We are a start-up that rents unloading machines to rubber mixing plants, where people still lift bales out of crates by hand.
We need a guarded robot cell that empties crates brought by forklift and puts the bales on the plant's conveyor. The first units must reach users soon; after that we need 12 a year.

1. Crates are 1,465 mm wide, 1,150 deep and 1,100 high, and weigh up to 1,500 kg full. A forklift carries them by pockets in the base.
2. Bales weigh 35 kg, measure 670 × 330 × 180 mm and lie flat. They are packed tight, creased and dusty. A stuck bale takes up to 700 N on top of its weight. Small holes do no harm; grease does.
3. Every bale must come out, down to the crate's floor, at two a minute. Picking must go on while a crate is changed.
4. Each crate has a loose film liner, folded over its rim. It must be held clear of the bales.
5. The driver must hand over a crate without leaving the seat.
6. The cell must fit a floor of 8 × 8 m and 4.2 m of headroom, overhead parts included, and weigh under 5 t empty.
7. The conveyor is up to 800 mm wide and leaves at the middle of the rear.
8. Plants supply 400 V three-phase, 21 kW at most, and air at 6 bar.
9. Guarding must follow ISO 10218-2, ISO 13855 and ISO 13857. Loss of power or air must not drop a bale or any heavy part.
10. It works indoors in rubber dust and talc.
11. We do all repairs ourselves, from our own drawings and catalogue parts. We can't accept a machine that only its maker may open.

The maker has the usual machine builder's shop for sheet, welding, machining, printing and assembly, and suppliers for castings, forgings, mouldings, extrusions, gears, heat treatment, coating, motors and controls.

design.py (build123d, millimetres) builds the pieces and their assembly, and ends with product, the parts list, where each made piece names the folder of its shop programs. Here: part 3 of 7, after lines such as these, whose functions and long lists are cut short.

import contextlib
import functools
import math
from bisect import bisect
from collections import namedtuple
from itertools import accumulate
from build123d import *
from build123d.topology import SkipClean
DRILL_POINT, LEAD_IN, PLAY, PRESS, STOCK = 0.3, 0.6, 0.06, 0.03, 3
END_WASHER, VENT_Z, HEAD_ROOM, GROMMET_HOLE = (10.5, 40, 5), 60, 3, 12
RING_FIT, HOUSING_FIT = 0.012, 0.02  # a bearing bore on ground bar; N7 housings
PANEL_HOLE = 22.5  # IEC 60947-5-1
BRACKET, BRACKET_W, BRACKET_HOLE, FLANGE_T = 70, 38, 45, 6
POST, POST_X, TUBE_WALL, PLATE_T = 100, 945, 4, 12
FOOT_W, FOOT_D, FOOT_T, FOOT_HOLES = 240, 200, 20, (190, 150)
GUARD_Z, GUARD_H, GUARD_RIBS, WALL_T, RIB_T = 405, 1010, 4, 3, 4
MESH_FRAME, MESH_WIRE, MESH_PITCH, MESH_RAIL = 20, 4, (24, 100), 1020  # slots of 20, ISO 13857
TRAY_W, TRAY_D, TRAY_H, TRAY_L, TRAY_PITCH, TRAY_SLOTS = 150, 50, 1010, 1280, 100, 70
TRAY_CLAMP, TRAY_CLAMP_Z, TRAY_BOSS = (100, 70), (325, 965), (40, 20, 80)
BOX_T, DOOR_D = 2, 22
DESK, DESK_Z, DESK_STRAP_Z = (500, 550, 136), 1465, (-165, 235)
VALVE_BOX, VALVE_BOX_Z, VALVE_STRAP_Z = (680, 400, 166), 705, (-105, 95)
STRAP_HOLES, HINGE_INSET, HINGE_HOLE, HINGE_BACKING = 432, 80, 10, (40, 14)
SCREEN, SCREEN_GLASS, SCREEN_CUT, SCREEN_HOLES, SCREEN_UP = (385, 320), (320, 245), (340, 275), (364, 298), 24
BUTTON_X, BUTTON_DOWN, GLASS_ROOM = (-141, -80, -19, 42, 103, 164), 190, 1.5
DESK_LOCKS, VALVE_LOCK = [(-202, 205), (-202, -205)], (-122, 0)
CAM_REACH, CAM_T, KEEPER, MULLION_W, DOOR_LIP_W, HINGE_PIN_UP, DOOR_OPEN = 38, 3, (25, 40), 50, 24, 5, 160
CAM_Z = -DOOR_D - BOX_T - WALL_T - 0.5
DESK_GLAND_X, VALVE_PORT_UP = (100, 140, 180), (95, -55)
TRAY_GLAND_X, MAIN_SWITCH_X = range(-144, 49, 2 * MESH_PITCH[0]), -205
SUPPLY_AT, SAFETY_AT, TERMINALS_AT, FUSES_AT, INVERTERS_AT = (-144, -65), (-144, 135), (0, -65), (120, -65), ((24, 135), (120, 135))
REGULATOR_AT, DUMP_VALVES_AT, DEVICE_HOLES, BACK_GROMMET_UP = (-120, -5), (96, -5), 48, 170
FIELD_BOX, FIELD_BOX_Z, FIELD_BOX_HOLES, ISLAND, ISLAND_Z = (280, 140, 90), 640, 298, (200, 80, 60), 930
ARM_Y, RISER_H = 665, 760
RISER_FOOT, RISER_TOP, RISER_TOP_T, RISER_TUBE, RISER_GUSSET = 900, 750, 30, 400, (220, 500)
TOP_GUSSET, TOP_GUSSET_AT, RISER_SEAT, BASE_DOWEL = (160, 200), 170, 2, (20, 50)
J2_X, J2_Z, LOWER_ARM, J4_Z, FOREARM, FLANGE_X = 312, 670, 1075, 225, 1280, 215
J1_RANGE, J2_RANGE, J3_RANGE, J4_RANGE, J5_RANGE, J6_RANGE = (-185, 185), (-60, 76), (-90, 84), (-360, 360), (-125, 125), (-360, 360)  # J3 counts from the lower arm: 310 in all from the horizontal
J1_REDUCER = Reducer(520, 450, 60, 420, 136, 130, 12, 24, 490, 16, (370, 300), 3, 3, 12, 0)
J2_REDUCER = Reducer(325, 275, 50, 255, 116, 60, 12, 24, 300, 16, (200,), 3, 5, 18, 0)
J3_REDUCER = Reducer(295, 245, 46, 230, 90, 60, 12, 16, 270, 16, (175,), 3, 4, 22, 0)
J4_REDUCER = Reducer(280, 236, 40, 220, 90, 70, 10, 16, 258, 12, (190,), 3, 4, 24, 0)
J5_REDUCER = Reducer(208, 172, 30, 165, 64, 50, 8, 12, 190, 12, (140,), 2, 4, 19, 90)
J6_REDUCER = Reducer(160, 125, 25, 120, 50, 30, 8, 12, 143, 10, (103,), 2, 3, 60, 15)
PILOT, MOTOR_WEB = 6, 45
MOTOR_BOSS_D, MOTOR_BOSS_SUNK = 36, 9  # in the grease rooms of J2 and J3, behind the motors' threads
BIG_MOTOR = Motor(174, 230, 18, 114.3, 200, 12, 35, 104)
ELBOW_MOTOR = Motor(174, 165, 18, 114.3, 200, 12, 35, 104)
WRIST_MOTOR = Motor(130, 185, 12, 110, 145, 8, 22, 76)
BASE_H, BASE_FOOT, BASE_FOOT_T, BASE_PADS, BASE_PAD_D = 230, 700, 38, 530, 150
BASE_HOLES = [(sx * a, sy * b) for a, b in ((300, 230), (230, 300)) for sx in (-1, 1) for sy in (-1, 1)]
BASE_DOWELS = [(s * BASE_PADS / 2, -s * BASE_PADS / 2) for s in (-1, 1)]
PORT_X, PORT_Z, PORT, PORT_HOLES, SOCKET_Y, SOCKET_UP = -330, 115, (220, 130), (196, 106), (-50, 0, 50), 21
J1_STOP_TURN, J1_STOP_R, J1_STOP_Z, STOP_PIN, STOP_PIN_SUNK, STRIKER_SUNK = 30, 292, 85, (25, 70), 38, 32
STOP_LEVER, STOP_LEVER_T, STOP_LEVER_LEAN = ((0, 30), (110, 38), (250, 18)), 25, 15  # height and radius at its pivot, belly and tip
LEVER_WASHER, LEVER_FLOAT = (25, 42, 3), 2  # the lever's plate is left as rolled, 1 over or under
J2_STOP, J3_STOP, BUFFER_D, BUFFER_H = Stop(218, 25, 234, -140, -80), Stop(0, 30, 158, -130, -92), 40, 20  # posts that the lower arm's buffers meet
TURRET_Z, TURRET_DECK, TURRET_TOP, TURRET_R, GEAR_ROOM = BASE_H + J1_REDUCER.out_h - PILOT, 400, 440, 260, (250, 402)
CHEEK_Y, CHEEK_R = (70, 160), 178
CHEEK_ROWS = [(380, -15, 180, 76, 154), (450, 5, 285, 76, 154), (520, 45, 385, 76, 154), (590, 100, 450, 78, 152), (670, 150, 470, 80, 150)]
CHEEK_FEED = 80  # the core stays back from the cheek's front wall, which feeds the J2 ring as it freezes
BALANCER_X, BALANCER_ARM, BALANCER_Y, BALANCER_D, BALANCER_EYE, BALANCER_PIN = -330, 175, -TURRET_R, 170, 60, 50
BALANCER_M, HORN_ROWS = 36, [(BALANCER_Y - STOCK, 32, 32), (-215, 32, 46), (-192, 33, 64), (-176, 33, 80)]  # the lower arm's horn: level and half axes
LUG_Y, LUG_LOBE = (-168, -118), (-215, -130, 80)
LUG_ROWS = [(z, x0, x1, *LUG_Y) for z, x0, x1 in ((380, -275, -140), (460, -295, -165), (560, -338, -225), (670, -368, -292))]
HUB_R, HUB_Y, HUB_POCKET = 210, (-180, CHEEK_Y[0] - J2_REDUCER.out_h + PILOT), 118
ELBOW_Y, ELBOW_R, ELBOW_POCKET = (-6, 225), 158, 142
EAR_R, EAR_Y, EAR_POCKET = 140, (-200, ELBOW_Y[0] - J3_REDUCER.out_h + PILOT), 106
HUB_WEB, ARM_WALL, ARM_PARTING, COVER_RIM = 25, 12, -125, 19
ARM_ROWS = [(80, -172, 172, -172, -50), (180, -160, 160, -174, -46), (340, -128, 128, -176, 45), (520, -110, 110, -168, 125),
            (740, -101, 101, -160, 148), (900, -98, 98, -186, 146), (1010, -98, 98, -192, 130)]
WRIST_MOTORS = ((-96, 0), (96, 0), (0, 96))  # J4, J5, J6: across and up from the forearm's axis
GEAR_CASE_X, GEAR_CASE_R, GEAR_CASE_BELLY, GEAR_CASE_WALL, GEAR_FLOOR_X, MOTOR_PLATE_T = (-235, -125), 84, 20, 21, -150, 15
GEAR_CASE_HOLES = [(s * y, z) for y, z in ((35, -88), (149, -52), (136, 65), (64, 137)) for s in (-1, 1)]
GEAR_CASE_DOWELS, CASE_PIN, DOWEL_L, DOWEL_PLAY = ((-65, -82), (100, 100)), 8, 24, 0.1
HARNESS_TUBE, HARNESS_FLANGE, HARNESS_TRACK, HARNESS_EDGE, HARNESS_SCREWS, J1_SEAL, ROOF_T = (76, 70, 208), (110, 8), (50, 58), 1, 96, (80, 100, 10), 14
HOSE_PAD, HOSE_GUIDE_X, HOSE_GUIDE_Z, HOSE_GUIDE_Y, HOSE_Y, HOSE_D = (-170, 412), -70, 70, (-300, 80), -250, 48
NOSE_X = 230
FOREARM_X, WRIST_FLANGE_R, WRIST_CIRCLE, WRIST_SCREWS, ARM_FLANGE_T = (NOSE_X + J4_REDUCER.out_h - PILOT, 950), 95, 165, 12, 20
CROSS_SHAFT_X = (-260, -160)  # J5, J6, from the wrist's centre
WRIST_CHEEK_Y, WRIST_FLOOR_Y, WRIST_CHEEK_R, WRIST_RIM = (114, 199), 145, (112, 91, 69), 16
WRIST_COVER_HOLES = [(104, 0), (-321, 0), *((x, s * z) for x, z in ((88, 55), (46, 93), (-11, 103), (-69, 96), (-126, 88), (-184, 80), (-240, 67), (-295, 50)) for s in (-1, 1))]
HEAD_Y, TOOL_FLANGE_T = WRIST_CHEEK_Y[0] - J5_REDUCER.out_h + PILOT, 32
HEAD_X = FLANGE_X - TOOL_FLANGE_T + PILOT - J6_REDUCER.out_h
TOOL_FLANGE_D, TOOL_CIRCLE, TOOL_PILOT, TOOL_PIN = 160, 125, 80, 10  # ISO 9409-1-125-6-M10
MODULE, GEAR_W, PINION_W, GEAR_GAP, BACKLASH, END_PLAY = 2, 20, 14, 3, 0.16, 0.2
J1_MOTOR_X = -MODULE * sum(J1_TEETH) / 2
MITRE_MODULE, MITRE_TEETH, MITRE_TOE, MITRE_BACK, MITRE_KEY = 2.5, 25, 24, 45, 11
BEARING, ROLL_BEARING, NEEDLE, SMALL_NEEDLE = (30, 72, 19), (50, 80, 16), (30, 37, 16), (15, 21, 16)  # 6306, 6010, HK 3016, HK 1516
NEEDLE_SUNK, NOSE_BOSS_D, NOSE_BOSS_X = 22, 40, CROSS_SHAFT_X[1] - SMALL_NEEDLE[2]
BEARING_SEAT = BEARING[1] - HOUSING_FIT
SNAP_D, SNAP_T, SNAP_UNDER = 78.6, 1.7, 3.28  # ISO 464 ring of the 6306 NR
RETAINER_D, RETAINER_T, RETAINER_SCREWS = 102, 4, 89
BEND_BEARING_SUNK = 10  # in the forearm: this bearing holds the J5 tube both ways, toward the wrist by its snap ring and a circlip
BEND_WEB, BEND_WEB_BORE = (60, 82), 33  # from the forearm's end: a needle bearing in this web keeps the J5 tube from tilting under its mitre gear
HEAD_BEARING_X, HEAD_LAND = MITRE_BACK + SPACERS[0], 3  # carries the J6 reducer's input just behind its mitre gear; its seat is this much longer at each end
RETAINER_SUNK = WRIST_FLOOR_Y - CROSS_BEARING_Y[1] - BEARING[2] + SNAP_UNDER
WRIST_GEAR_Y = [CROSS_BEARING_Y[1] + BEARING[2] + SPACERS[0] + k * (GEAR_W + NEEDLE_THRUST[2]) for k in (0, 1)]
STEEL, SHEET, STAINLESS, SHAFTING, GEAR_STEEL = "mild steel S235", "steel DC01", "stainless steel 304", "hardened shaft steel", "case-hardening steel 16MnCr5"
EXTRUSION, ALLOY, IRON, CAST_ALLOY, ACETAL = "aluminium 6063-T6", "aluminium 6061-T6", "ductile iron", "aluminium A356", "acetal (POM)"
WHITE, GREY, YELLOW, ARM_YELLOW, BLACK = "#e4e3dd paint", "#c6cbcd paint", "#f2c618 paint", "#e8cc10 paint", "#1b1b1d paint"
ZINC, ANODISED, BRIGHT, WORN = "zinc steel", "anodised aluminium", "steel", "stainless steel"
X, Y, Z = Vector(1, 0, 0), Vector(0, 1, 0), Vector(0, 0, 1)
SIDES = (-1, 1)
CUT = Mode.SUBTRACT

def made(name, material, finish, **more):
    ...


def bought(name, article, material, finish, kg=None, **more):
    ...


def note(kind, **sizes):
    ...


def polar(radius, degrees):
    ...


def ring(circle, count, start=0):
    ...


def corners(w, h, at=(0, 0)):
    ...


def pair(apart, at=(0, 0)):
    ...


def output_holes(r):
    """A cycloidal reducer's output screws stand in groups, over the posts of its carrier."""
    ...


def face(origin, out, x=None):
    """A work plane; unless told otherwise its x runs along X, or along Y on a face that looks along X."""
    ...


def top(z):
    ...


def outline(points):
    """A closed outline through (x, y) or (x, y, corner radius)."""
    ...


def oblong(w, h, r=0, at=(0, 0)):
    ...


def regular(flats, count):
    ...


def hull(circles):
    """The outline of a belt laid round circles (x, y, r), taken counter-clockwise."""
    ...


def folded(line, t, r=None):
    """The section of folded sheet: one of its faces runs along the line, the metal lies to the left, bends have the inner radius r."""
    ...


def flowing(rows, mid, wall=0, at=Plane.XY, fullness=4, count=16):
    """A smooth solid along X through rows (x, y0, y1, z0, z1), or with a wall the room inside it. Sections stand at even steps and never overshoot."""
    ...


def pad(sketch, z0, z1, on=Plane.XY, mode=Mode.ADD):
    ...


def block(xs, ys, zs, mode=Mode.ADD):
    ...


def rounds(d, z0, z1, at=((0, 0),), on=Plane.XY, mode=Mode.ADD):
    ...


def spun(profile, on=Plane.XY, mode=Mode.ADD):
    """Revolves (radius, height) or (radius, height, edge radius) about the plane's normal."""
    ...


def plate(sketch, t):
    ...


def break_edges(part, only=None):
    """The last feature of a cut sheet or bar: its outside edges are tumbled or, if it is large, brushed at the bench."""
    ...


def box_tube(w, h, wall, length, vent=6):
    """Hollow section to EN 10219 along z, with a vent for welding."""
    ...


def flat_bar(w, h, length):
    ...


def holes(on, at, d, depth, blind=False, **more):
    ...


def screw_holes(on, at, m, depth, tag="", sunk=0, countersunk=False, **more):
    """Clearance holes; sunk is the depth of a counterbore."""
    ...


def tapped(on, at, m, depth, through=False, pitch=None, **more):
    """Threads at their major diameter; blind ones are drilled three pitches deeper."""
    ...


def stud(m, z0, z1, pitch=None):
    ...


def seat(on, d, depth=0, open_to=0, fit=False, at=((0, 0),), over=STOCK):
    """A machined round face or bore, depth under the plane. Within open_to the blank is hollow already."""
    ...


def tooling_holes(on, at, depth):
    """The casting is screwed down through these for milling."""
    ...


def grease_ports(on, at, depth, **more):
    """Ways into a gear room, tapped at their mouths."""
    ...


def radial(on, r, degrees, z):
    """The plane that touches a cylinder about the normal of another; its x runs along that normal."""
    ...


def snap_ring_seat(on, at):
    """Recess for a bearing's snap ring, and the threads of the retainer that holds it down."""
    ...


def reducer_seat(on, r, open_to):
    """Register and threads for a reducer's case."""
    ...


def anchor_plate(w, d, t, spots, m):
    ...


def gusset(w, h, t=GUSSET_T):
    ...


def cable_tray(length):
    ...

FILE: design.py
@made("Upright tray", SHEET, ZINC)
def make_upright_tray():
    with BuildPart() as p:
        cable_tray(TRAY_H)
        break_edges(p.part)
    return p.part


@made("Floor tray", SHEET, ZINC)
def make_floor_tray():
    with BuildPart() as p:
        cable_tray(TRAY_L)
        screw_holes(face((0, BOX_T, TRAY_L / 2), Y, Z), pair(TRAY_L - 120), 8, BOX_T)
        break_edges(p.part)
    return p.part


@made("Tray boss", STEEL, ZINC)
def make_tray_boss():
    _, t, length = TRAY_BOSS
    with BuildPart() as p:
        flat_bar(*TRAY_BOSS)
        tapped(face((0, t / 2, length / 2), Y, Z), pair(2 * MESH_PITCH[0]), 6, t, through=True)
    return p.part


@made("Tray clamp", SHEET, ZINC)
def make_tray_clamp():
    """Holds the upright tray to the mesh."""
    with BuildPart() as p:
        plate(oblong(*TRAY_CLAMP, 4), WALL_T)
        screw_holes(top(WALL_T), pair(2 * MESH_PITCH[0]), 6, WALL_T)
    return p.part


# ================================================================ operator panel and valve cabinet: x across, y up, z toward the operator
def pan(w, h, deep, s=1):
    """A sheet with four flanges, folded toward +z or -z."""  # the welded corners and the doors' foam seals are left out
    for span, run, on in ((w, h, Plane.XZ), (h, w, Plane.YZ)):
        line = [(-span / 2, s * deep), (-span / 2, 0), (span / 2, 0), (span / 2, s * deep)][::s]
        pad(folded(line, BOX_T), 2.5 * BOX_T - run / 2, run / 2 - 2.5 * BOX_T, on)


def hinge_holes(x, h, z):
    screw_holes(face((x, 0, z), X * math.copysign(1, x)), pair(h - 2 * HINGE_INSET), 4, BOX_T, "hinges")


def back_holes(spots, m, tag):
    screw_holes(face((0, 0, 0), -Z), [(x, -y) for x, y in spots], m, BOX_T, tag)


@made("Panel case", SHEET, GREY)
def make_panel_case():
    w, h, deep = DESK
    with BuildPart() as p:
        pan(w, h, deep)
        screw_holes(top(BOX_T), [spot for y in DESK_STRAP_Z for spot in pair(STRAP_HOLES, (0, y))], 6, BOX_T)
        back_holes([h for spot in (SUPPLY_AT, SAFETY_AT, TERMINALS_AT, FUSES_AT, *INVERTERS_AT) for h in pair(DEVICE_HOLES, spot)], 4, "devices")
        holes(face((0, -h / 2, deep / 2), -Y), [(x, 0) for x in (*DESK_GLAND_X, *TRAY_GLAND_X, MAIN_SWITCH_X)], PANEL_HOLE, BOX_T)
        hinge_holes(w / 2, h, deep - HINGE_HOLE)
        break_edges(p.part)
    return p.part


@made("Panel door", SHEET, GREY)
def make_panel_door():
    w, h, _ = DESK
    with BuildPart() as p:
        pan(w, h, DOOR_D, -1)
        pad(oblong(*SCREEN_CUT, 3, (0, SCREEN_UP)), -BOX_T, 0, mode=CUT)
        screw_holes(face((0, SCREEN_UP, -BOX_T), -Z), corners(*SCREEN_HOLES), 4, BOX_T)
        holes(top(0), [(x, -BUTTON_DOWN) for x in BUTTON_X] + DESK_LOCKS, PANEL_HOLE, BOX_T)
        hinge_holes(w / 2, h, HINGE_HOLE - DOOR_D)
        break_edges(p.part)
    return p.part


@made("Valve cabinet", SHEET, WHITE)
def make_valve_cabinet():
    w, h, deep = VALVE_BOX
    with BuildPart() as p:
        pan(w, h, deep)
        screw_holes(top(BOX_T), [spot for y in VALVE_STRAP_Z for spot in pair(STRAP_HOLES, (0, y))], 6, BOX_T)
        back_holes(pair(DEVICE_HOLES, DUMP_VALVES_AT) + pair(DEVICE_HOLES, REGULATOR_AT), 4, "devices")
        holes(face((w / 2, 0, deep / 2), X), [(y, 0) for y in VALVE_PORT_UP], PANEL_HOLE, BOX_T)
        holes(face((-w / 2, 0, deep / 2), -X), [(VALVE_PORT_UP[0], 0)], PANEL_HOLE, BOX_T)
        holes(top(BOX_T), [(DUMP_VALVES_AT[0], BACK_GROMMET_UP)], GROMMET_HOLE, BOX_T)
        for s in SIDES:
            hinge_holes(s * w / 2, h, deep - HINGE_HOLE)
        break_edges(p.part)
    return p.part


VALVE_DOOR_W = VALVE_BOX[0] / 2 - 2


@made("Left cabinet door", SHEET, WHITE)
def make_left_cabinet_door():
    with BuildPart() as p:
        pan(VALVE_DOOR_W, VALVE_BOX[1], DOOR_D, -1)
        hinge_holes(-VALVE_DOOR_W / 2, VALVE_BOX[1], HINGE_HOLE - DOOR_D)
        break_edges(p.part)
    return p.part


@made("Right cabinet door", SHEET, WHITE)
def make_right_cabinet_door():
    with BuildPart() as p:
        pan(VALVE_DOOR_W, VALVE_BOX[1], DOOR_D, -1)
        hinge_holes(VALVE_DOOR_W / 2, VALVE_BOX[1], HINGE_HOLE - DOOR_D)
        holes(top(0), [VALVE_LOCK], PANEL_HOLE, BOX_T)
        break_edges(p.part)
    return p.part


@made("Back strap", STEEL, ZINC)
def make_back_strap():
    with BuildPart() as p:
        plate(oblong(STRAP_HOLES + 30, 40, 4), FLANGE_T)
        tapped(top(FLANGE_T), pair(STRAP_HOLES), 6, FLANGE_T, through=True)
        break_edges(p.part)
    return p.part


@made("Hinge backing", STEEL, GREY)
def make_hinge_backing():
    with BuildPart() as p:
        plate(oblong(*HINGE_BACKING, 2), RIB_T)
        tapped(top(RIB_T), [(0, 0)], 4, RIB_T, through=True)
    return p.part


HINGE, LOCK = f"enclosure hinge 40 x 36, opens {DOOR_OPEN} degrees", "quarter-turn cabinet lock 22 with detents"


def hinge_leaf(s, k=1, hole=HINGE_HOLE):
    """The fixed (-1) or the swinging leaf (1), of the small hinge or of one k times its size."""
    pin = [(0, k * HINGE_PIN_UP)]
    lug = [(k * s * x, k * (HINGE_PIN_UP + x * math.tan(math.radians(90 - DOOR_OPEN / 2)))) for x in (5, 14)]
    with BuildPart() as p:
        pad(oblong(13.5 * k, 40 * k, k, (11.25 * k * s, 0)), 0, 4 * k)
        for y0, y1 in ((-9.9, 9.9),) if s > 0 else ((-19, -10), (10, 19)):
            block((0, 6 * k * s), (k * y0, k * y1), (0, 4 * k))
            rounds(8 * k, k * y0, k * y1, pin, Plane.XZ)
        for y0, y1 in ((-19, -11), (11, 19)):  # the leaves' lugs meet when the door is open
            pad(outline([*lug, (14 * k * s, 4 * k), (5 * k * s, 4 * k)]), k * y0, k * y1, Plane.XZ)
        screw_holes(top(4 * k), [(s * hole, 0)], 4 * k, 4 * k)
        rounds(4 * k + 0.1 * (s > 0), -10 * k, 10 * k, pin, Plane.XZ, CUT if s > 0 else Mode.ADD)
    return p.part


@bought("Door hinge", HINGE, "zinc", GREY)
def make_door_hinge():
    return hinge_leaf(-1)


@bought("Door hinge leaf", HINGE, "zinc", GREY)
def make_door_hinge_leaf():
    return hinge_leaf(1)


@bought("Cam lock", LOCK, "zinc", "chrome", 0.05)
def make_cam_lock():
    with BuildPart() as p:
        pad(oblong(32, 32, 8), 0, 6)
        stud(22, 0, -16)
        spun([(0, -16), (5.1, -16), (5.1, 1.9), (7.1, 1.9), (7.1, 6), (0, 6)], mode=CUT)
    return p.part


@bought("Cam lock core", LOCK, "zinc", "chrome")
def make_cam_lock_core():
    end = CAM_Z - CAM_T + 0.2
    with BuildPart() as p:
        spun([(0, CAM_Z), (7, CAM_Z), (7, -16.1), (5, -16.1), (5, 2), (7, 2), (7, 6), (0, 6)])
        pad(oblong(2, 16), 4, 6, mode=CUT)
        pad(oblong(6, 6), end, CAM_Z)
        tapped(face((0, 0, end), -Z), [(0, 0)], 4, 10)
    return p.part


@bought("Lock cam", f"flat cam {CAM_REACH} with square hole", "steel", ZINC)
def make_lock_cam():
    with BuildPart() as p:
        pad(hull([(0, 0, 9), (9 - CAM_REACH, 0, 9)]), 0, CAM_T)
        pad(oblong(6.1, 6.1), 0, CAM_T, mode=CUT)
    return p.part


def strip(w, h, t):
    with BuildPart() as p:
        plate(oblong(w, h), t)
        break_edges(p.part)
    return p.part


@made("Lock keeper", SHEET, GREY)
def make_lock_keeper():
    return strip(*KEEPER, WALL_T)


@made("Cabinet mullion", SHEET, WHITE)
def make_cabinet_mullion():
    return strip(MULLION_W, VALVE_BOX[1] - 2 * BOX_T, WALL_T)


@made("Door lip", SHEET, WHITE)
def make_door_lip():
    """Lies under the right door, which so holds the left one shut."""
    return strip(DOOR_LIP_W, VALVE_BOX[1] - 20, BOX_T)


TOUCH_PANEL = "touch panel 15 inch with PLC, 24 V 30 W"


@bought("Touch panel", TOUCH_PANEL, "ABS", "#c2c5c8 plastic", 3)
def make_touch_panel():
    with BuildPart() as p:
        pad(oblong(*SCREEN, 14), 0, 16)
        chamfer(p.edges().group_by(Axis.Z)[-1], 4)
        pad(oblong(*(side + 2 * GLASS_ROOM for side in SCREEN_GLASS), 3), 9, 16, mode=CUT)
        pad(oblong(SCREEN_CUT[0] - 2, SCREEN_CUT[1] - 2, 4), -50, 0)
        tapped(face((0, 0, 0), -Z), corners(*SCREEN_HOLES), 4, 9)
    return p.part


@bought("Screen gasket", TOUCH_PANEL, "EPDM rubber", "black rubber", 0.02)
def make_screen_gasket():
    with BuildPart() as p:
        pad(oblong(*SCREEN_GLASS, 3), 9, 10)
        pad(oblong(*(side - 16 for side in SCREEN_GLASS), 3), 9, 10, mode=CUT)
    return p.part


@bought("Screen glass", TOUCH_PANEL, "glass", "#47434a plastic", 0.5)
def make_screen_glass():
    with BuildPart() as p:
        pad(oblong(*SCREEN_GLASS, 3), 10, 13)
    return p.part


def push_button(legend=True):
    with BuildPart() as p:
        spun([(0, 0), (15, 0), (15, 10), (12, 10), (12, 15, 3), (0, 15)])
        if legend:
            pad(oblong(31, 46, 3, (0, 16)), 0, 2)
        stud(22, 0, -14)
        rounds(19, -45, -14)
    return p.part


@bought("Start button", "lit push button 22, green, 24 V", "PC", "#17706c plastic", 0.04)
def make_start_button():
    return push_button()


@bought("Halt button", "lit push button 22, red, 24 V", "PC", "#c23a48 plastic", 0.04)
def make_halt_button():
    return push_button()


@bought("Home button", "lit push button 22, amber, 24 V", "PC", "#f09a3e plastic", 0.04)
def make_home_button():
    return push_button()


@bought("Reset button", "lit push button 22, blue, 24 V", "PC", "#1c50b0 plastic", 0.04)
def make_reset_button():
    return push_button()


@bought("Power button", "lit push button 22, white, 24 V", "PC", "white plastic", 0.04)
def make_power_button():
    return push_button(legend=False)


@bought("Emergency stop button", "emergency stop button 22, mushroom 40, two opening contacts", "PC", "#d22c3c plastic", 0.07)
def make_emergency_stop_button():
    with BuildPart() as p:
        spun([(0, 0), (15, 0), (15, 10), (10, 10), (10, 18), (20, 18), (20, 32, 8), (0, 32)])
        stud(22, 0, -14)
        rounds(19, -45, -14)
    return p.part


@bought("Gland", "bulkhead gland M22x1.5 for cable or tube to 13", "PA6", "grey plastic")
def make_gland():
    with BuildPart() as p:
        pad(regular(27, 6), 0, 8)
        spun([(0, 8), (12, 8), (12, 20, 4), (0, 20)])
        stud(22, 0, -12)
        rounds(13, -12, 20, mode=CUT)
    return p.part


def grommet(t):
    """Pushed in from one side: a tapered bead catches behind the wall."""
    r = GROMMET_HOLE / 2
    with BuildPart() as p:
        spun([(3.2, -2), (r - 0.5, -2), (r + 0.7, 0), (r, 0), (r, t), (r + 2, t), (r + 2, t + 2), (3.2, t + 2)])
    return p.part


@bought("Grommet", "push-in rubber grommet 6 x 12 for sheet 2", "rubber", "black rubber")
def make_grommet():
    return grommet(BOX_T)


@bought("Mast grommet", "push-in rubber grommet 6 x 12 for sheet 4", "rubber", "black rubber")
def make_mast_grommet():
    return grommet(TUBE_WALL)


def device(w, h, deep):
    """A unit's case, tapped in its back."""
    pad(oblong(w, h, 3), 0, deep)
    tapped(face((0, 0, 0), -Z), pair(DEVICE_HOLES), 4, 10)


@bought("Power supply", "enclosed power supply 230 V to 24 V 20 A 480 W, fused", "aluminium", "aluminium", 1.5)
def make_power_supply():
    with BuildPart() as p:
        device(110, 150, 70)
    return p.part


@bought("Safety controller", "safety controller PL e, 24 V 8 W, 32 inputs, 8 pulse-tested safe outputs, 4 signal outputs, field bus", "PC", "#f2c618 plastic", 0.4)
def make_safety_controller():
    with BuildPart() as p:
        device(90, 100, 80)
    return p.part


@bought("Terminal rail", "terminal block 400 V with fuses 10 A and earth terminal", "PA6", "grey plastic", 0.5)
def make_terminal_rail():
    with BuildPart() as p:
        device(100, 90, 60)
    return p.part


@bought("Fuse block", "electronic fuse block 24 V, eight branches of 2 to 6 A", "PA6", "grey plastic", 0.3)
def make_fuse_block():
    with BuildPart() as p:
        device(100, 90, 60)
    return p.part


@bought("Main switch", "four-pole main switch 400 V 25 A for one-hole mounting", "PA6", "grey plastic", 0.15)
def make_main_switch():
    with BuildPart() as p:
        rounds(32, 0, 16)
        pad(oblong(50, 54, 3), 16, 70)
        tapped(face((0, 0, 0), -Z), [(0, 0)], 22, 15)
    return p.part


@bought("Main switch handle", "padlockable rotary handle 22 for a main switch", "PA6", "black plastic", 0.05)
def make_main_switch_handle():
    with BuildPart() as p:
        pad(oblong(48, 48, 5), 0, 6)
        rounds(42, 6, 16)
        pad(oblong(12, 42, 3), 16, 34)  # drawn in one with its plate
        rounds(8, -6, 6, [(0, 25)], Plane.YZ, CUT)
        stud(22, 0, -14)
    return p.part


@bought("Gate inverter", "frequency inverter 400 V 1.5 kW 4 A, brake output, encoder input, field bus, two-channel safe torque off", "PC", "dark grey plastic", 0.8)
def make_gate_inverter():
    with BuildPart() as p:
        device(72, 130, 90)
    return p.part


@bought("Field box", "field distribution box with mains inlet 400 V 16 A, network switch, 24 V outlets fused 3 A each, air coupling and a row of cable glands", "ABS", "black plastic", 2.5)
def make_field_box():
    with BuildPart() as p:
        pad(oblong(FIELD_BOX_HOLES + 24, 40, 4), 0, FLANGE_T)
        pad(oblong(*FIELD_BOX[:2], 8), 0, FIELD_BOX[2])  # the glands in its underside are not drawn
        screw_holes(top(FLANGE_T), pair(FIELD_BOX_HOLES), 8, FLANGE_T)
    return p.part


@bought("Valve island", "valve island, six solenoid valves 5/2, 24 V 1 W each, 16 inputs, field bus", "aluminium", ANODISED, 1.5)
def make_valve_island():
    w, h, deep = ISLAND
    with BuildPart() as p:
        device(w, h, deep / 2)
        with Locations((0, 0, 0.75 * deep)), GridLocations(23, 0, 6, 1):
            Box(20, h - 10, deep / 2)
    return p.part


@bought("Dump valves", "twin safety dump valve G1/2, 24 V 4 W", "aluminium", ANODISED, 1.4)
def make_dump_valves():
    with BuildPart() as p:
        device(110, 130, 70)
    return p.part


@bought("Air service unit", "filter regulator G1/2, 6 bar", "aluminium", ANODISED, 1.2)
def make_air_service_unit():
    with BuildPart() as p:
        device(80, 70, 70)
        rounds(48, -130, 95, on=face((0, 0, 36), Y))
    return p.part


@bought("Earth stud", "weld-on earth stud M6 x 18 with two nuts and toothed washer", "steel", "copper")
def make_earth_stud():
    with BuildPart() as p:
        rounds(12, 0, 2)
        rounds(6, 2, 18)
        pad(regular(10, 6), 4, 14)
    return p.part


# ================================================================ riser
@made("Riser foot", STEEL, BLACK)
def make_riser_foot():
    spots = corners(RISER_FOOT - 100, RISER_TUBE) + corners(RISER_TUBE, RISER_FOOT - 100)
    return anchor_plate(RISER_FOOT, RISER_FOOT, FOOT_T, spots, 20)


@made("Riser column", STEEL, BLACK)
def make_riser_column():
    with BuildPart() as p:
        box_tube(RISER_TUBE, RISER_TUBE, PLATE_T, RISER_H - FOOT_T - RISER_TOP_T)
        tapped(face((0, -RISER_TUBE / 2, FIELD_BOX_Z - FOOT_T), -Y), pair(FIELD_BOX_HOLES), 8, PLATE_T, through=True)
    return p.part


@made("Riser gusset", STEEL, BLACK)
def make_riser_gusset():
    return gusset(*RISER_GUSSET, PLATE_T)

@made("Top gusset", STEEL, BLACK)
def make_top_gusset():
    return gusset(*TOP_GUSSET, PLATE_T)


@made("Riser top", STEEL, BLACK)
def make_riser_top():
    """The seats for the arm's pads, its threads and its dowel holes are cut after welding."""
    level = RISER_TOP_T - RISER_SEAT
    with BuildPart() as p:
        plate(oblong(RISER_TOP, RISER_TOP, 60), RISER_TOP_T)
        tooling_holes(top(RISER_TOP_T), ring(RISER_TOP - 130, 4), RISER_TOP_T)
        seat(top(RISER_TOP_T), BASE_PAD_D + 12, RISER_SEAT, at=corners(BASE_PADS, BASE_PADS), over=0)
        tapped(top(level), BASE_HOLES, 20, level, through=True)
        holes(top(level), BASE_DOWELS, BASE_DOWEL[0], level, reamed=True)
        break_edges(p.part)
    return p.part


# ================================================================ arm: castings, each as its outside, its core and its machined features
PORT_FACE = face((PORT_X, 0, PORT_Z), -X)
UPRIGHT = Plane((0, 0, 0), x_dir=Z, z_dir=Y)
J1_STOP_FACE = radial(Plane.XY, J1_STOP_R, J1_STOP_TURN, J1_STOP_Z)
LEVER_PINS = [tuple(Vector(STOP_LEVER[1][0], s * (STOP_LEVER[1][1] + STOP_PIN[0] / 2)).rotate(Axis.Z, s * STOP_LEVER_LEAN))[:2] for s in SIDES]
STRIKER_AT = polar(J1_STOP_R + STOP_LEVER_T / 2, J1_STOP_TURN + 180)


@functools.cache
def base_casting():
    with BuildPart() as outside:
        extrude(top(6) * oblong(BASE_FOOT, BASE_FOOT, 80), BASE_FOOT_T - 6, taper=3)
        spun([(0, 20), (315, 20), (312, BASE_FOOT_T + 2), (286, BASE_FOOT_T + 8, 20), (266, BASE_H + STOCK), (0, BASE_H + STOCK)])
        with Locations(*[(x, y, 3) for x, y in corners(BASE_PADS, BASE_PADS)]):
            Cone(BASE_PAD_D / 2, BASE_PAD_D / 2 + 2, 6 + 2 * STOCK)
        pad(outline([(-PORT[0] / 2 - 12, 30), (PORT[0] / 2 + 12, 30), (PORT[0] / 2 + 2, PORT_Z + PORT[1] / 2 + 4, 10), (-PORT[0] / 2 - 2, PORT_Z + PORT[1] / 2 + 4, 10)]), PORT_X, -200, Plane.YZ)
        rounds(56, -40, 0, on=J1_STOP_FACE)
        rounds(56, -50, -STOCK, LEVER_PINS, J1_STOP_FACE)
    with BuildPart() as core:
        spun([(0, -40), (270, -40), (274, 6), (256, BASE_H - 48, 15), (205, BASE_H - 40, 8), (203, BASE_H + 40), (0, BASE_H + 40)])
        pad(oblong(PORT[0] - 50, PORT[1] - 50, 12), -120, 0, PORT_FACE)
    return outside.part, core.part


@made("Arm base", IRON, BLACK)
def make_arm_base():
    outside, core = base_casting()
    with BuildPart() as p:
        add(outside)
        add(core, mode=CUT)
        tooling_holes(top(BASE_FOOT_T), corners(240, BASE_FOOT - 50), BASE_FOOT_T - 6)
        seat(face((0, 0, 0), -Z), BASE_PAD_D + 10, at=corners(BASE_PADS, BASE_PADS))
        seat(top(BASE_H), 545, open_to=395)
        reducer_seat(top(BASE_H), J1_REDUCER, 395)
        screw_holes(top(BASE_FOOT_T), BASE_HOLES, 20, BASE_FOOT_T, sunk=3)
        holes(top(BASE_FOOT_T), BASE_DOWELS, BASE_DOWEL[0], BASE_FOOT_T, reamed=True)
        tapped(PORT_FACE, corners(*PORT_HOLES), 6, 12)
        tapped(J1_STOP_FACE, [(0, 0)], 20, 30, through=True)
        holes(J1_STOP_FACE.offset(-STOCK), LEVER_PINS, STOP_PIN[0], STOP_PIN_SUNK - STOCK + 1, blind=True, reamed=True)
    return p.part


@made("Stop lever", "structural steel S355", "blackened steel")
def make_stop_lever():
    """The turret's pin tips it against a pin of the base, so that J1 is stopped just past each end of its 370 degrees."""
    pivot, waist, tip = ((x, 0, r) for x, r in STOP_LEVER)
    with BuildPart() as p:
        plate(hull([pivot, waist, tip, waist]), STOP_LEVER_T)
        holes(top(STOP_LEVER_T), [(0, 0)], STOP_PIN[0], STOP_LEVER_T, reamed=True)
    return p.part


@bought("Lever pivot", "shoulder screw ISO 7379 25 x 30, M20, 12.9", "alloy steel", "blackened steel")
def make_lever_pivot():
    shoulder = STOP_LEVER_T + LEVER_FLOAT + LEVER_WASHER[2]
    with BuildPart() as p:
        rounds(STOP_PIN[0] - PLAY, 0, shoulder)
        rounds(36, shoulder, shoulder + 16)
        pad(regular(12, 6), shoulder + 8, shoulder + 16, mode=CUT)
        stud(20, 0, -27)
    return p.part


@bought("Lever washer", "hardened thrust washer LS 2542, 25 x 42 x 3", "bearing steel", BRIGHT)
def make_lever_washer():
    bore, d, t = LEVER_WASHER
    with BuildPart() as p:
        rounds(d, 0, t)
        rounds(bore, 0, t, mode=CUT)
    return p.part


@bought("Stop pin", "hardened dowel pin ISO 8734 25 x 70", "bearing steel", BRIGHT)
def make_stop_pin():
    return dowel(STOP_PIN[0] + HOUSING_FIT, STOP_PIN[1])


@bought("Stop buffer", "rubber stop buffer 40 x 20 with stud M8", "rubber NR", "black rubber", 0.05)
def make_stop_buffer():
    with BuildPart() as p:
        spun([(0, 0), (BUFFER_D / 2, 0), (BUFFER_D / 2, BUFFER_H, 3), (0, BUFFER_H)])
        stud(8, 0, -16)
    return p.part


J2_FACE = face((J2_X, CHEEK_Y[0], J2_Z), -Y)
J2_MOTOR_FACE = face((J2_X, CHEEK_Y[0] + MOTOR_WEB, J2_Z), Y)
J1_MOTOR_FACE = face((J1_MOTOR_X, 0, TURRET_TOP + 4), Z)
BALANCER_FACE = face((BALANCER_X, BALANCER_Y, J2_Z), -Y)
ROOF_Z = GEAR_ROOM[1] + ROOF_T


def motor_bosses(on, m):
    """Taken from the core behind a reducer's face, so that the motor's threads stay blind."""
    rounds(MOTOR_BOSS_D, -MOTOR_WEB, -MOTOR_BOSS_SUNK, ring(m.circle, 4, 45), on, CUT)


@functools.cache
def turret_casting():
    thick, room, roof = CHEEK_Y[1] - CHEEK_Y[0], GEAR_ROOM[0] / 2, GEAR_ROOM[1]
    with BuildPart() as outside:
        pad(hull([(0, 0, TURRET_R), LUG_LOBE]), TURRET_Z, TURRET_DECK)
        fillet(outside.edges().group_by(Axis.Z)[-1], 8)
        spun([(0, TURRET_Z), (room + 12, TURRET_Z), (room + 11, ROOF_Z + STOCK, 10), (0, ROOF_Z + STOCK)])
        add(flowing(CHEEK_ROWS, sum(CHEEK_Y) / 2, at=UPRIGHT, count=10))
        spun([(0, STOCK), (166, STOCK), (167, -3), (CHEEK_R, -3, 8), (CHEEK_R, -thick, 14), (0, -thick)], J2_FACE)
        add(flowing(LUG_ROWS, sum(LUG_Y) / 2, at=UPRIGHT, fullness=3, count=6))
        spun([(0, 0), (32, 0), (48, -90, 20), (48, -160, 8), (0, -160)], BALANCER_FACE)
        pad(oblong(BIG_MOTOR.side, BIG_MOTOR.side, 28), TURRET_DECK - TURRET_TOP - 10, STOCK, J1_MOTOR_FACE)
        post = outline([(HUB_R + 5, -J2_STOP.half), (TURRET_R + 75, -J2_STOP.half), (TURRET_R + 115, J2_STOP.half), (HUB_R + 5, J2_STOP.half)])
        pad(Pos(J2_Z, J2_X) * Rot(0, 0, J2_STOP.turn) * post, J2_STOP.y0, J2_STOP.y1, UPRIGHT)
    with BuildPart() as core:
        add(flowing([(z, x0, x1 - CHEEK_FEED, *ys) for z, x0, x1, *ys in CHEEK_ROWS], sum(CHEEK_Y) / 2, ARM_WALL + 4, UPRIGHT, count=10))
        rounds(2 * TURRET_R, TURRET_Z, TURRET_DECK - 5, mode=CUT)
        rounds(2 * CHEEK_R - 20, -MOTOR_WEB - 8, 0, on=J2_FACE, mode=CUT)
        spun([(0, TURRET_Z - 1), (room, TURRET_Z - 1), (room, roof, 4), (J1_SEAL[0] / 2 - STOCK, roof), (J1_SEAL[0] / 2 - STOCK, TURRET_TOP + 10), (0, TURRET_TOP + 10)])
        rounds(BIG_MOTOR.pilot - 2 * STOCK, TURRET_Z - 1, TURRET_TOP + 10, [(J1_MOTOR_X, 0)])
        spun([(0, 10), (134, 10), (134, -14), (54, -14), (54, -MOTOR_WEB - STOCK), (146, -MOTOR_WEB - STOCK, 4), (152, -thick - 5), (0, -thick - 5)], J2_FACE)
        motor_bosses(J2_FACE, BIG_MOTOR)
        spun([(0, -40), (25, -40, 5), (32, -90), (33, -165), (0, -165)], BALANCER_FACE)
    return outside.part, core.part


def motor_seat(on, m, web):
    seat(on, m.pilot, web, m.pilot - 2 * STOCK - 2, fit=True)
    tapped(on, ring(m.circle, 4, 45), m.m, 2 * m.m + 1)


@made("Turret", IRON, ARM_YELLOW)
def make_turret():
    outside, core = turret_casting()
    with BuildPart() as p:
        add(outside)
        add(core, mode=CUT)
        tooling_holes(top(TURRET_DECK), [polar(232, a) for a in (-90, -10, 80, 150)], TURRET_DECK - TURRET_Z)
        grease_ports(J2_MOTOR_FACE.offset(STOCK), ring(254, 2, 90) + ring(254, 2), MOTOR_WEB + STOCK - 14, tooling=True)
        grease_ports(top(ROOF_Z + STOCK), [polar(100, a) for a in (-100, 20)], ROOF_T + STOCK)
        seat(face((0, 0, TURRET_Z), -Z), J1_REDUCER.out, PILOT, GEAR_ROOM[0] - 10, fit=True, over=0)
        seat(J1_MOTOR_FACE, 232, open_to=100)
        motor_seat(J1_MOTOR_FACE, BIG_MOTOR, 8)
        seat(J2_FACE, 336, open_to=250)
        reducer_seat(J2_FACE, J2_REDUCER, 250)
        seat(J2_MOTOR_FACE, 240, open_to=100)
        motor_seat(J2_MOTOR_FACE, BIG_MOTOR, 8)
        screw_holes(top(TURRET_DECK), output_holes(J1_REDUCER), J1_REDUCER.out_m, TURRET_DECK - TURRET_Z - PILOT)
        tapped(BALANCER_FACE, [(0, 0)], BALANCER_M, 40, through=True)
        seat(top(ROOF_Z), HARNESS_FLANGE[0] + 4, open_to=70)
        seat(top(ROOF_Z), J1_SEAL[0] + PLAY, ROOF_T + 0.5, 70, fit=True, over=0)
        tapped(top(ROOF_Z), ring(HARNESS_SCREWS, 4, 45), 6, ROOF_T, through=True)
        holes(face((*STRIKER_AT, TURRET_Z), -Z), [(0, 0)], STOP_PIN[0], STRIKER_SUNK + 1, blind=True, reamed=True)
    return p.part


@made("Harness tube", "steel C45", "blackened steel")
def make_harness_tube():
    """Keeps the cables off the fast input of the J1 reducer. Its hard, ground neck is both its pilot in the turret and the seal's track, and a long cone leads the lip on."""
    (d, bore, length), (flange, t), (track, cone), c = HARNESS_TUBE, HARNESS_FLANGE, HARNESS_TRACK, HARNESS_EDGE
    with BuildPart() as p:
        spun([(bore / 2 + 2 * c, 0), (flange / 2, 0), (flange / 2, t), (J1_SEAL[0] / 2, t), (J1_SEAL[0] / 2, track), (d / 2, cone), (d / 2, length),
              (bore / 2 + c, length), (bore / 2, length - c), (bore / 2, 2 * c)])
        screw_holes(face((0, 0, 0), -Z), ring(HARNESS_SCREWS, 4, 45), 6, t)
    return p.part


HUBS = ((0, HUB_R, HUB_Y, HUB_POCKET, J2_REDUCER, "shoulder"), (LOWER_ARM, EAR_R, EAR_Y, EAR_POCKET, J3_REDUCER, "elbow"))


def buffer_face(x, stop, turn, side):
    """The face of a lug on a hub, a buffer's height to one side of the post that it meets; its x points away from the hub."""
    out, across = (Vector(*polar(1, turn + a)) for a in (0, 90 * side))
    return Plane(Vector(x, 0, (stop.y0 + stop.y1) / 2) + out * stop.r + across * (stop.half + BUFFER_H), out, -across)


J2_BUFFERS = [buffer_face(0, J2_STOP, J2_STOP.turn - end, -s) for s, end in zip(SIDES, J2_RANGE)]
J3_BUFFERS = [buffer_face(LOWER_ARM, J3_STOP, J3_STOP.turn + end, s) for s, end in zip(SIDES, J3_RANGE)]


@functools.cache
def lower_arm_casting():
    """x from the shoulder to the elbow, z across the arm."""
    def scoop(more):
        spun([(0, EAR_Y[1] - 8 - more), (ELBOW_R + 10 + more, EAR_Y[1] - 8 - more, 14 + more), (ELBOW_R + 22 + more, 170), (0, 170)], Plane((LOWER_ARM, 0, 0)), CUT)
    with BuildPart() as outside:
        add(flowing(ARM_ROWS, ARM_PARTING))
        scoop(0)
        for x, r, (low, high), pocket, reducer, _ in HUBS:
            rim, land = pocket + COVER_RIM, reducer.out / 2 + 10
            spun([(0, low - STOCK), (rim, low - STOCK), (rim + 1, low + 2), (r - 3, low + 2, 8), (r, ARM_PARTING), (r - 3, high - 2, 8), (land + 1, high - 2), (land, high + STOCK), (0, high + STOCK)], Plane((x, 0, 0)))
        horn = [Face(Wire([Edge.make_ellipse(along, across, Plane((0, -BALANCER_ARM, z)))])) for z, across, along in HORN_ROWS]
        loft(horn)
        for stop, lugs in ((J2_STOP, J2_BUFFERS), (J3_STOP, J3_BUFFERS)):
            for lug in lugs:
                pad(outline([(-55, 0), (22, 0), (14, -25, 10), (-85, -60)]), (stop.y0 - stop.y1) / 2 + 2, (stop.y1 - stop.y0) / 2 - 2, Plane(lug.origin, lug.x_dir, -lug.y_dir))
    with BuildPart() as core:
        add(flowing(ARM_ROWS, ARM_PARTING, ARM_WALL))
        scoop(ARM_WALL)
        for x, r, (low, high), pocket, _, _ in HUBS:
            floor = high - PILOT - HUB_WEB - STOCK
            rounds(2 * pocket + 50, low - 10, 200, [(x, 0)], mode=CUT)
            spun([(0, low - 40), (pocket - 2, low - 40), (pocket, low - STOCK), (pocket, floor, 3), (0, floor)], Plane((x, 0, 0)))
            spun([(0, -12), (55, -12, 3), (60, STOCK + 1), (0, STOCK + 1)], face((x, 0, high), Z))  # clears the reducer's fast input
            if r > pocket + 4 * ARM_WALL:
                spun([(pocket + 22, low + 16, 8), (r - 16, low + 16, 8), (r - 16, high - 16, 8), (pocket + 22, high - 16, 8)], Plane((x, 0, 0)))
            pad(oblong(110, floor - low - 42, 12, (0, (floor + low) / 2 + 15)), *sorted((x, x + math.copysign(pocket + 45, 1 - x))), Plane.YZ)
    return outside.part, core.part


@made("Lower arm", IRON, ARM_YELLOW)
def make_lower_arm():
    outside, core = lower_arm_casting()
    with BuildPart() as p:
        add(outside)
        add(core, mode=CUT)
        for x, _, (low, high), pocket, r, tag in HUBS:
            inner, outer, floor = face((x, 0, high), Z), face((x, 0, low), -Z), face((x, 0, high - PILOT - HUB_WEB), -Z)
            grease_ports(floor.offset(STOCK), ring(80, 4, 45), HUB_WEB, tooling=True)
            seat(inner, r.out + 26, open_to=r.out - 20)
            seat(inner, r.out, PILOT, 110, fit=True)
            seat(outer, 2 * (pocket + COVER_RIM) + 4, open_to=2 * pocket - 10)
            screw_holes(floor.offset(STOCK), output_holes(r), r.out_m, HUB_WEB + STOCK, tag, sunk=STOCK)
            tapped(outer, ring(2 * pocket + COVER_RIM, 6, 30), 6, 12)
        boss = face((0, -BALANCER_ARM, BALANCER_Y), -Z)
        seat(boss, 72)
        tapped(boss, [(0, 0)], BALANCER_M, 40)
        for lug in J2_BUFFERS + J3_BUFFERS:
            tapped(lug, [(0, 0)], 8, 19)
    return p.part


J3_FACE = face((0, ELBOW_Y[0], 0), -Y)
J3_MOTOR_FACE = face((0, ELBOW_Y[0] + MOTOR_WEB, 0), Y)
ROLL_AXIS = face((0, 0, J4_Z), X)
HOSE_FACE = face((HOSE_PAD[0], 0, HOSE_PAD[1]), Z)
NOSE_R, NOSE_BORE = J4_REDUCER.d / 2 + 2, J4_REDUCER.pilot / 2 - 7
NOSE_HOLDER = radial(ROLL_AXIS, NOSE_R, 180 / J4_REDUCER.case_n, NOSE_X - 16)


def trefoil(r):
    left, right, upper = ((y, z, r) for y, z in WRIST_MOTORS)
    return hull([left, (0, 0, r + GEAR_CASE_BELLY), right, upper])


@functools.cache
def elbow_casting():
    wide = ELBOW_Y[1] - ELBOW_Y[0]
    with BuildPart() as outside:
        pad(trefoil(GEAR_CASE_R), GEAR_CASE_X[0] - STOCK, GEAR_CASE_X[1], ROLL_AXIS)
        fillet(outside.edges().group_by(Axis.X)[-1], 18)
        spun([(0, -140), (92, -140), (70, -85, 60), (70, 95, 120), (NOSE_R, NOSE_X - 38, 25), (NOSE_R, NOSE_X + STOCK), (0, NOSE_X + STOCK)], ROLL_AXIS)
        spun([(0, STOCK), (147, STOCK), (148, -3), (ELBOW_R, -3, 6), (ELBOW_R, -wide, 8), (0, -wide)], J3_FACE)
        pad(outline([(8, 110), (150, 110), (150, 150, 20), (50, 262, 20), (8, 262)]), -85, 85, Plane.YZ)  # saddle between the barrels
        spun([(0, 0), (38, 0), (42, -25), (0, -25)], HOSE_FACE)
        pad(outline([(J3_STOP.y0 + 8, ELBOW_R - 5), (-45, ELBOW_R - 5, 8), (-30, J4_Z + 25), (-60, J4_Z + 25), (J3_STOP.y0 + 8, ELBOW_R + 32, 8)]), -J3_STOP.half, J3_STOP.half, Plane.YZ)  # stop post
    with BuildPart() as core:
        pad(outline([(36, 159, 6), (128, 159, 6), (76, 218, 6)]), -90, 90, Plane.YZ)
        pad(trefoil(GEAR_CASE_R - GEAR_CASE_WALL), GEAR_CASE_X[0] - 10, GEAR_FLOOR_X, ROLL_AXIS)
        spun([(0, -160), (33, -160), (33, -122), (56, -110, 10), (56, 106, 100), (NOSE_BORE, NOSE_X - 40, 20), (NOSE_BORE, NOSE_X + 10), (0, NOSE_X + 10)], ROLL_AXIS)  # the wall thickens toward the nose, which feeds it
        spun([(0, 10), (115, 10), (115, -14, 4), (54, -14), (54, -MOTOR_WEB - STOCK), (ELBOW_POCKET, -MOTOR_WEB - STOCK, 5), (ELBOW_POCKET + 2, -wide - 5), (0, -wide - 5)], J3_FACE)
        motor_bosses(J3_FACE, ELBOW_MOTOR)
    return outside.part, core.part


@made("Elbow housing", CAST_ALLOY, ARM_YELLOW)
def make_elbow_housing():
    outside, core = elbow_casting()
    rear = face((GEAR_CASE_X[0], 0, J4_Z), -X, -Y)
    with BuildPart() as p:
        add(outside)
        add(core, mode=CUT)
        tooling_holes(J3_FACE.offset(STOCK), ring(2 * ELBOW_POCKET - 24, 4, 11.25), MOTOR_WEB + 2 * STOCK)
        seat(rear, 380, open_to=150)
        seat(rear.offset(GEAR_CASE_X[0] - GEAR_FLOOR_X), ROLL_BEARING[1] - HOUSING_FIT, ROLL_BEARING[2], 62, fit=True, over=0)
        tapped(rear, GEAR_CASE_HOLES, 8, 18)
        holes(rear, GEAR_CASE_DOWELS, CASE_PIN, 14, blind=True, reamed=True)
        seat(ROLL_AXIS.offset(NOSE_X), 2 * NOSE_R + 6, open_to=2 * NOSE_BORE - 6)
        reducer_seat(ROLL_AXIS.offset(NOSE_X), J4_REDUCER, 2 * NOSE_BORE - 6)
        seat(J3_FACE, 298, open_to=220)
        reducer_seat(J3_FACE, J3_REDUCER, 220)
        seat(J3_MOTOR_FACE, 236, open_to=100)
        motor_seat(J3_MOTOR_FACE, ELBOW_MOTOR, 8)
        tapped(HOSE_FACE, pair(50), 8, 14)
        tapped(NOSE_HOLDER, [(0, 0)], 8, 14)
        grease_ports(J3_MOTOR_FACE, ring(206, 2, 90), MOTOR_WEB - 14, turned_over=True)  # screwed down through these while the reducer's seat is cut
        for turn in (0, 90):
            grease_ports(radial(ROLL_AXIS, 70, 45 + turn / 2, turn - 45), [(0, 0)], 16)
        grease_ports(ROLL_AXIS.offset(GEAR_CASE_X[1]), [(0, 125)], GEAR_CASE_X[1] - GEAR_FLOOR_X)
    return p.part


@made("Motor plate", ALLOY, ARM_YELLOW)
def make_motor_plate():
    with BuildPart() as p:
        plate(trefoil(GEAR_CASE_R), MOTOR_PLATE_T)
        seat(top(MOTOR_PLATE_T), WRIST_MOTOR.pilot, MOTOR_PLATE_T + 0.5, WRIST_MOTOR.pilot - 2 * STOCK, True, WRIST_MOTORS, over=0)
        tapped(top(MOTOR_PLATE_T), [(y + u, z + v) for y, z in WRIST_MOTORS for u, v in ring(WRIST_MOTOR.circle, 4)], WRIST_MOTOR.m, MOTOR_PLATE_T, through=True)
        screw_holes(top(MOTOR_PLATE_T), GEAR_CASE_HOLES, 8, MOTOR_PLATE_T, sunk=6)
        holes(top(MOTOR_PLATE_T), GEAR_CASE_DOWELS, CASE_PIN + DOWEL_PLAY, MOTOR_PLATE_T)  # less play than the gears' backlash
        holes(top(MOTOR_PLATE_T), [(0, 0)], SMALL_NEEDLE[1], MOTOR_PLATE_T, reamed=True)
        grease_ports(top(MOTOR_PLATE_T), [(0, -70)], MOTOR_PLATE_T)
        break_edges(p.part)
    return p.part


FOREARM_L = FOREARM_X[1] - FOREARM_X[0]


@functools.cache
def forearm_casting():
    end, back, rim = FOREARM_L, PILOT + ARM_FLANGE_T, J4_REDUCER.out / 2 + 12
    with BuildPart() as outside:
        spun([(0, -STOCK), (rim, -STOCK), (rim, back, 5), (74, back, 4), (74, 110, 200), (62, end - 160, 400), (62, end - ARM_FLANGE_T, 8),
              (WRIST_FLANGE_R, end - ARM_FLANGE_T, 3), (WRIST_FLANGE_R, end + STOCK), (0, end + STOCK)])
    (near, far), neck = (end - sunk for sunk in BEND_WEB), BEND_WEB_BORE / 2 - STOCK
    with BuildPart() as core:
        spun([(0, -60), (58, -60), (58, 110, 200), (48, end - 160, 400), (48, far - 20, 10), (neck, far), (neck, near), (32, near, 5), (32, end + 60), (0, end + 60)])
    return outside.part, core.part


@made("Forearm", CAST_ALLOY, ARM_YELLOW)
def make_forearm():
    outside, core = forearm_casting()
    with BuildPart() as p:
        add(outside)
        add(core, mode=CUT)
        seat(face((0, 0, 0), -Z), J4_REDUCER.out + 30, open_to=J4_REDUCER.out - 20)
        seat(face((0, 0, 0), -Z), J4_REDUCER.out, PILOT, 110, fit=True)
        seat(top(FOREARM_L), 2 * WRIST_FLANGE_R + 6, open_to=60)
        seat(top(FOREARM_L), BEARING_SEAT, BEND_BEARING_SUNK, 60, fit=True)
        seat(top(FOREARM_L - BEND_WEB[0]), BEND_WEB_BORE, BEND_WEB[1] - BEND_WEB[0] + STOCK, BEND_WEB_BORE - 2 * STOCK, over=0)
        seat(top(FOREARM_L - BEND_WEB[0]), NEEDLE[1], NEEDLE[2], BEND_WEB_BORE, fit=True, over=0)
        screw_holes(top(PILOT + ARM_FLANGE_T), output_holes(J4_REDUCER), J4_REDUCER.out_m, ARM_FLANGE_T, "elbow")
        screw_holes(face((0, 0, FOREARM_L - ARM_FLANGE_T), -Z), ring(WRIST_CIRCLE, WRIST_SCREWS, 15), 10, ARM_FLANGE_T, "wrist")
    return p.part


WRIST_SIDE = face((0, 0, 0), Y)
WRIST_BACK = face((FOREARM_X[1] - FOREARM, 0, 0), -X)
J5_FACE = face((0, WRIST_CHEEK_Y[0], 0), -Y)
WRIST_HOLDER = radial(WRIST_BACK, WRIST_FLANGE_R, 180, -14)


def wrist_cheek(less=0):
    big, middle, small = (r - less for r in WRIST_CHEEK_R)
    return hull([(0, 0, big), (CROSS_SHAFT_X[1], 0, middle), (CROSS_SHAFT_X[0], 0, small), (CROSS_SHAFT_X[1], 0, middle)])


@functools.cache
def wrist_casting():
    back, nose = WRIST_BACK.origin.X, CROSS_SHAFT_X[1]
    with BuildPart() as outside:
        pad(wrist_cheek(), WRIST_CHEEK_Y[0] + 3, WRIST_CHEEK_Y[1] + STOCK, WRIST_SIDE)
        fillet(outside.edges().group_by(Axis.Y)[0], 6)
        rounds(J5_REDUCER.d - 5, -10, STOCK, on=J5_FACE)
        pad(hull([(x, 0, 49) for x in CROSS_SHAFT_X]), 0, WRIST_CHEEK_Y[0] + 10, WRIST_SIDE)
        spun([(0, back - STOCK), (WRIST_FLANGE_R, back - STOCK), (WRIST_FLANGE_R, back + 36, 6), (64, back + 40, 12), (50.5, nose + 50, 46), (0, nose + 50)], Plane.YZ)
    with BuildPart() as core:
        spun([(0, back - 10), (33, back - 10), (33, back + 20), (41, back + 20), (41, nose + 40, 36), (0, nose + 40)], Plane.YZ)
        pad(hull([(x, 0, 38) for x in CROSS_SHAFT_X]), 0, MITRE_BACK + 4, WRIST_SIDE)
        rounds(BEARING[1] - 2 * STOCK, 0, WRIST_FLOOR_Y, [(x, 0) for x in CROSS_SHAFT_X], WRIST_SIDE)
        rounds(NOSE_BOSS_D, NOSE_BOSS_X, nose + 50, on=Plane.YZ, mode=CUT)  # carries the J6 shaft just beyond its mitre gear
        pad(wrist_cheek(WRIST_RIM), WRIST_FLOOR_Y, WRIST_CHEEK_Y[1] + 10, WRIST_SIDE)
        spun([(0, 10), (78, 10), (78, -10, 4), (30, -10), (30, -40), (0, -40)], J5_FACE)
    return outside.part, core.part


@made("Wrist housing", CAST_ALLOY, ARM_YELLOW)
def make_wrist_housing():
    outside, core = wrist_casting()
    rim = WRIST_SIDE.offset(WRIST_CHEEK_Y[1])
    with BuildPart() as p:
        add(outside)
        add(core, mode=CUT)
        seat(rim, 450, open_to=150, at=[(-108, 0)])
        seat(WRIST_SIDE.offset(WRIST_FLOOR_Y), BEARING_SEAT, WRIST_FLOOR_Y - MITRE_BACK - 3, 62, True, [(x, 0) for x in CROSS_SHAFT_X], over=0)
        seat(WRIST_SIDE.offset(WRIST_FLOOR_Y), RETAINER_D + 1, RETAINER_SUNK, BEARING[1] - 2, at=[(x, 0) for x in CROSS_SHAFT_X], over=0)
        snap_ring_seat(WRIST_SIDE.offset(WRIST_FLOOR_Y - RETAINER_SUNK), [(x, 0) for x in CROSS_SHAFT_X])
        tapped(rim, WRIST_COVER_HOLES, 6, 14)
        seat(J5_FACE, J5_REDUCER.d - 4, open_to=150)
        reducer_seat(J5_FACE, J5_REDUCER, 150)
        seat(WRIST_BACK, 2 * WRIST_FLANGE_R + 6, open_to=60)
        seat(WRIST_BACK, BEARING[1], 21, 60, fit=True)
        seat(WRIST_BACK, SNAP_D + 1, BEARING[2] - SNAP_UNDER - BEND_BEARING_SUNK + END_PLAY / 2, BEARING[1] - 2, over=0)
        tapped(WRIST_BACK, ring(WRIST_CIRCLE, WRIST_SCREWS, 15), 10, 23)
        holes(face((NOSE_BOSS_X, 0, 0), -X), [(0, 0)], SMALL_NEEDLE[1], SMALL_NEEDLE[2] + 4, blind=True, reamed=True, in_line=True)
        tapped(WRIST_HOLDER, [(0, 0)], 8, 14)
        for turn in (90, -90):
            grease_ports(radial(WRIST_SIDE, WRIST_CHEEK_R[0], turn, WRIST_GEAR_Y[1]), [(0, 0)], WRIST_RIM + 1)
        for turn in (150, 210):
            grease_ports(radial(WRIST_BACK, WRIST_FLANGE_R, turn, -25), [(0, 0)], 56)
    return p.part


HEAD_FACE, J6_FACE = face((0, HEAD_Y, 0), Y), face((HEAD_X, 0, 0), X)
HEAD_FLANGE_T = PILOT + ARM_FLANGE_T
HEAD_HOLDER = radial(J6_FACE, 81, 165, -11)
HEAD_SEAT = (HEAD_BEARING_X - HEAD_LAND - HEAD_X, HEAD_BEARING_X + BEARING[2] + HEAD_LAND - HEAD_X)


@functools.cache
def head_casting():
    with BuildPart() as outside:
        spun([(0, STOCK), (92, STOCK), (92, -HEAD_FLANGE_T, 5), (54, -HEAD_FLANGE_T, 4), (54, -HEAD_Y - 56, 40), (0, -HEAD_Y - 56)], HEAD_FACE)
        spun([(0, STOCK), (81, STOCK), (81, -27, 6), (48, -34, 10), (48, 10 - HEAD_X), (0, 10 - HEAD_X)], J6_FACE)
    with BuildPart() as core:
        spun([(0, 10), (42, 10), (42, -HEAD_Y - 44, 30), (0, -HEAD_Y - 44)], HEAD_FACE)
        (low, high), land = HEAD_SEAT, BEARING[1] / 2 - STOCK
        spun([(0, 10), (38, 10), (38, high, 2), (land, high), (land, low), (38, low, 2), (38, 10 - HEAD_X), (0, 10 - HEAD_X)], J6_FACE)
    return outside.part, core.part


@made("Wrist head", CAST_ALLOY, ARM_YELLOW)
def make_wrist_head():
    outside, core = head_casting()
    with BuildPart() as p:
        add(outside)
        add(core, mode=CUT)
        seat(HEAD_FACE, 188, open_to=150)
        seat(HEAD_FACE, J5_REDUCER.out, PILOT, 78, fit=True)
        seat(J6_FACE, 168, open_to=70)
        reducer_seat(J6_FACE, J6_REDUCER, 70)
        seat(J6_FACE.offset(HEAD_SEAT[1]), BEARING_SEAT, HEAD_SEAT[1] - HEAD_SEAT[0] + 1, BEARING[1] - 2 * STOCK, fit=True, over=0)  # right through: the mitre gear passes it
        screw_holes(face((0, HEAD_Y - HEAD_FLANGE_T, 0), -Y), output_holes(J5_REDUCER), J5_REDUCER.out_m, ARM_FLANGE_T)
        tapped(HEAD_HOLDER, [(0, 0)], 8, 14)
        for turn in (135, 225):
            grease_ports(radial(HEAD_FACE, 54, turn, -HEAD_Y), [(0, 0)], 14)
    return p.part


@made("Tool flange", "steel C45", "blackened steel")
def make_tool_flange():
    r, bore, recess, t, c = TOOL_FLANGE_D / 2, TOOL_PILOT / 2, J6_REDUCER.out / 2, TOOL_FLANGE_T, LEAD_IN
    with BuildPart() as p:
        spun([(recess + c, 0), (r - c, 0), (r, c), (r, t - c), (r - c, t), (bore + c, t), (bore, t - c), (bore, PILOT), (recess, PILOT), (recess, c)])
        note("disc", d=2 * r, t=t, bore=2 * bore, recess=(2 * recess, PILOT), edge=c)
        screw_holes(top(t), output_holes(J6_REDUCER), J6_REDUCER.out_m, t - PILOT, sunk=11)
        tapped(top(t), ring(TOOL_CIRCLE, 6, 30), 10, t, through=True, tooling=True)  # ISO 9409-1-125-6-M10
        holes(top(t), [(TOOL_CIRCLE / 2, 0)], TOOL_PIN, 14, blind=True, reamed=True)
    return p.part


def hub_cover(pocket):
    with BuildPart() as p:
        with BuildSketch() as disc:
            Circle(pocket + COVER_RIM)
        plate(disc.sketch, WALL_T)
        screw_holes(top(WALL_T), ring(2 * pocket + COVER_RIM, 6, 30), 6, WALL_T)
    return p.part


@made("Shoulder cover", SHEET, ARM_YELLOW)
def make_shoulder_cover():
    return hub_cover(HUB_POCKET)


@made("Elbow cover", SHEET, ARM_YELLOW)
def make_elbow_cover():
    return hub_cover(EAR_POCKET)
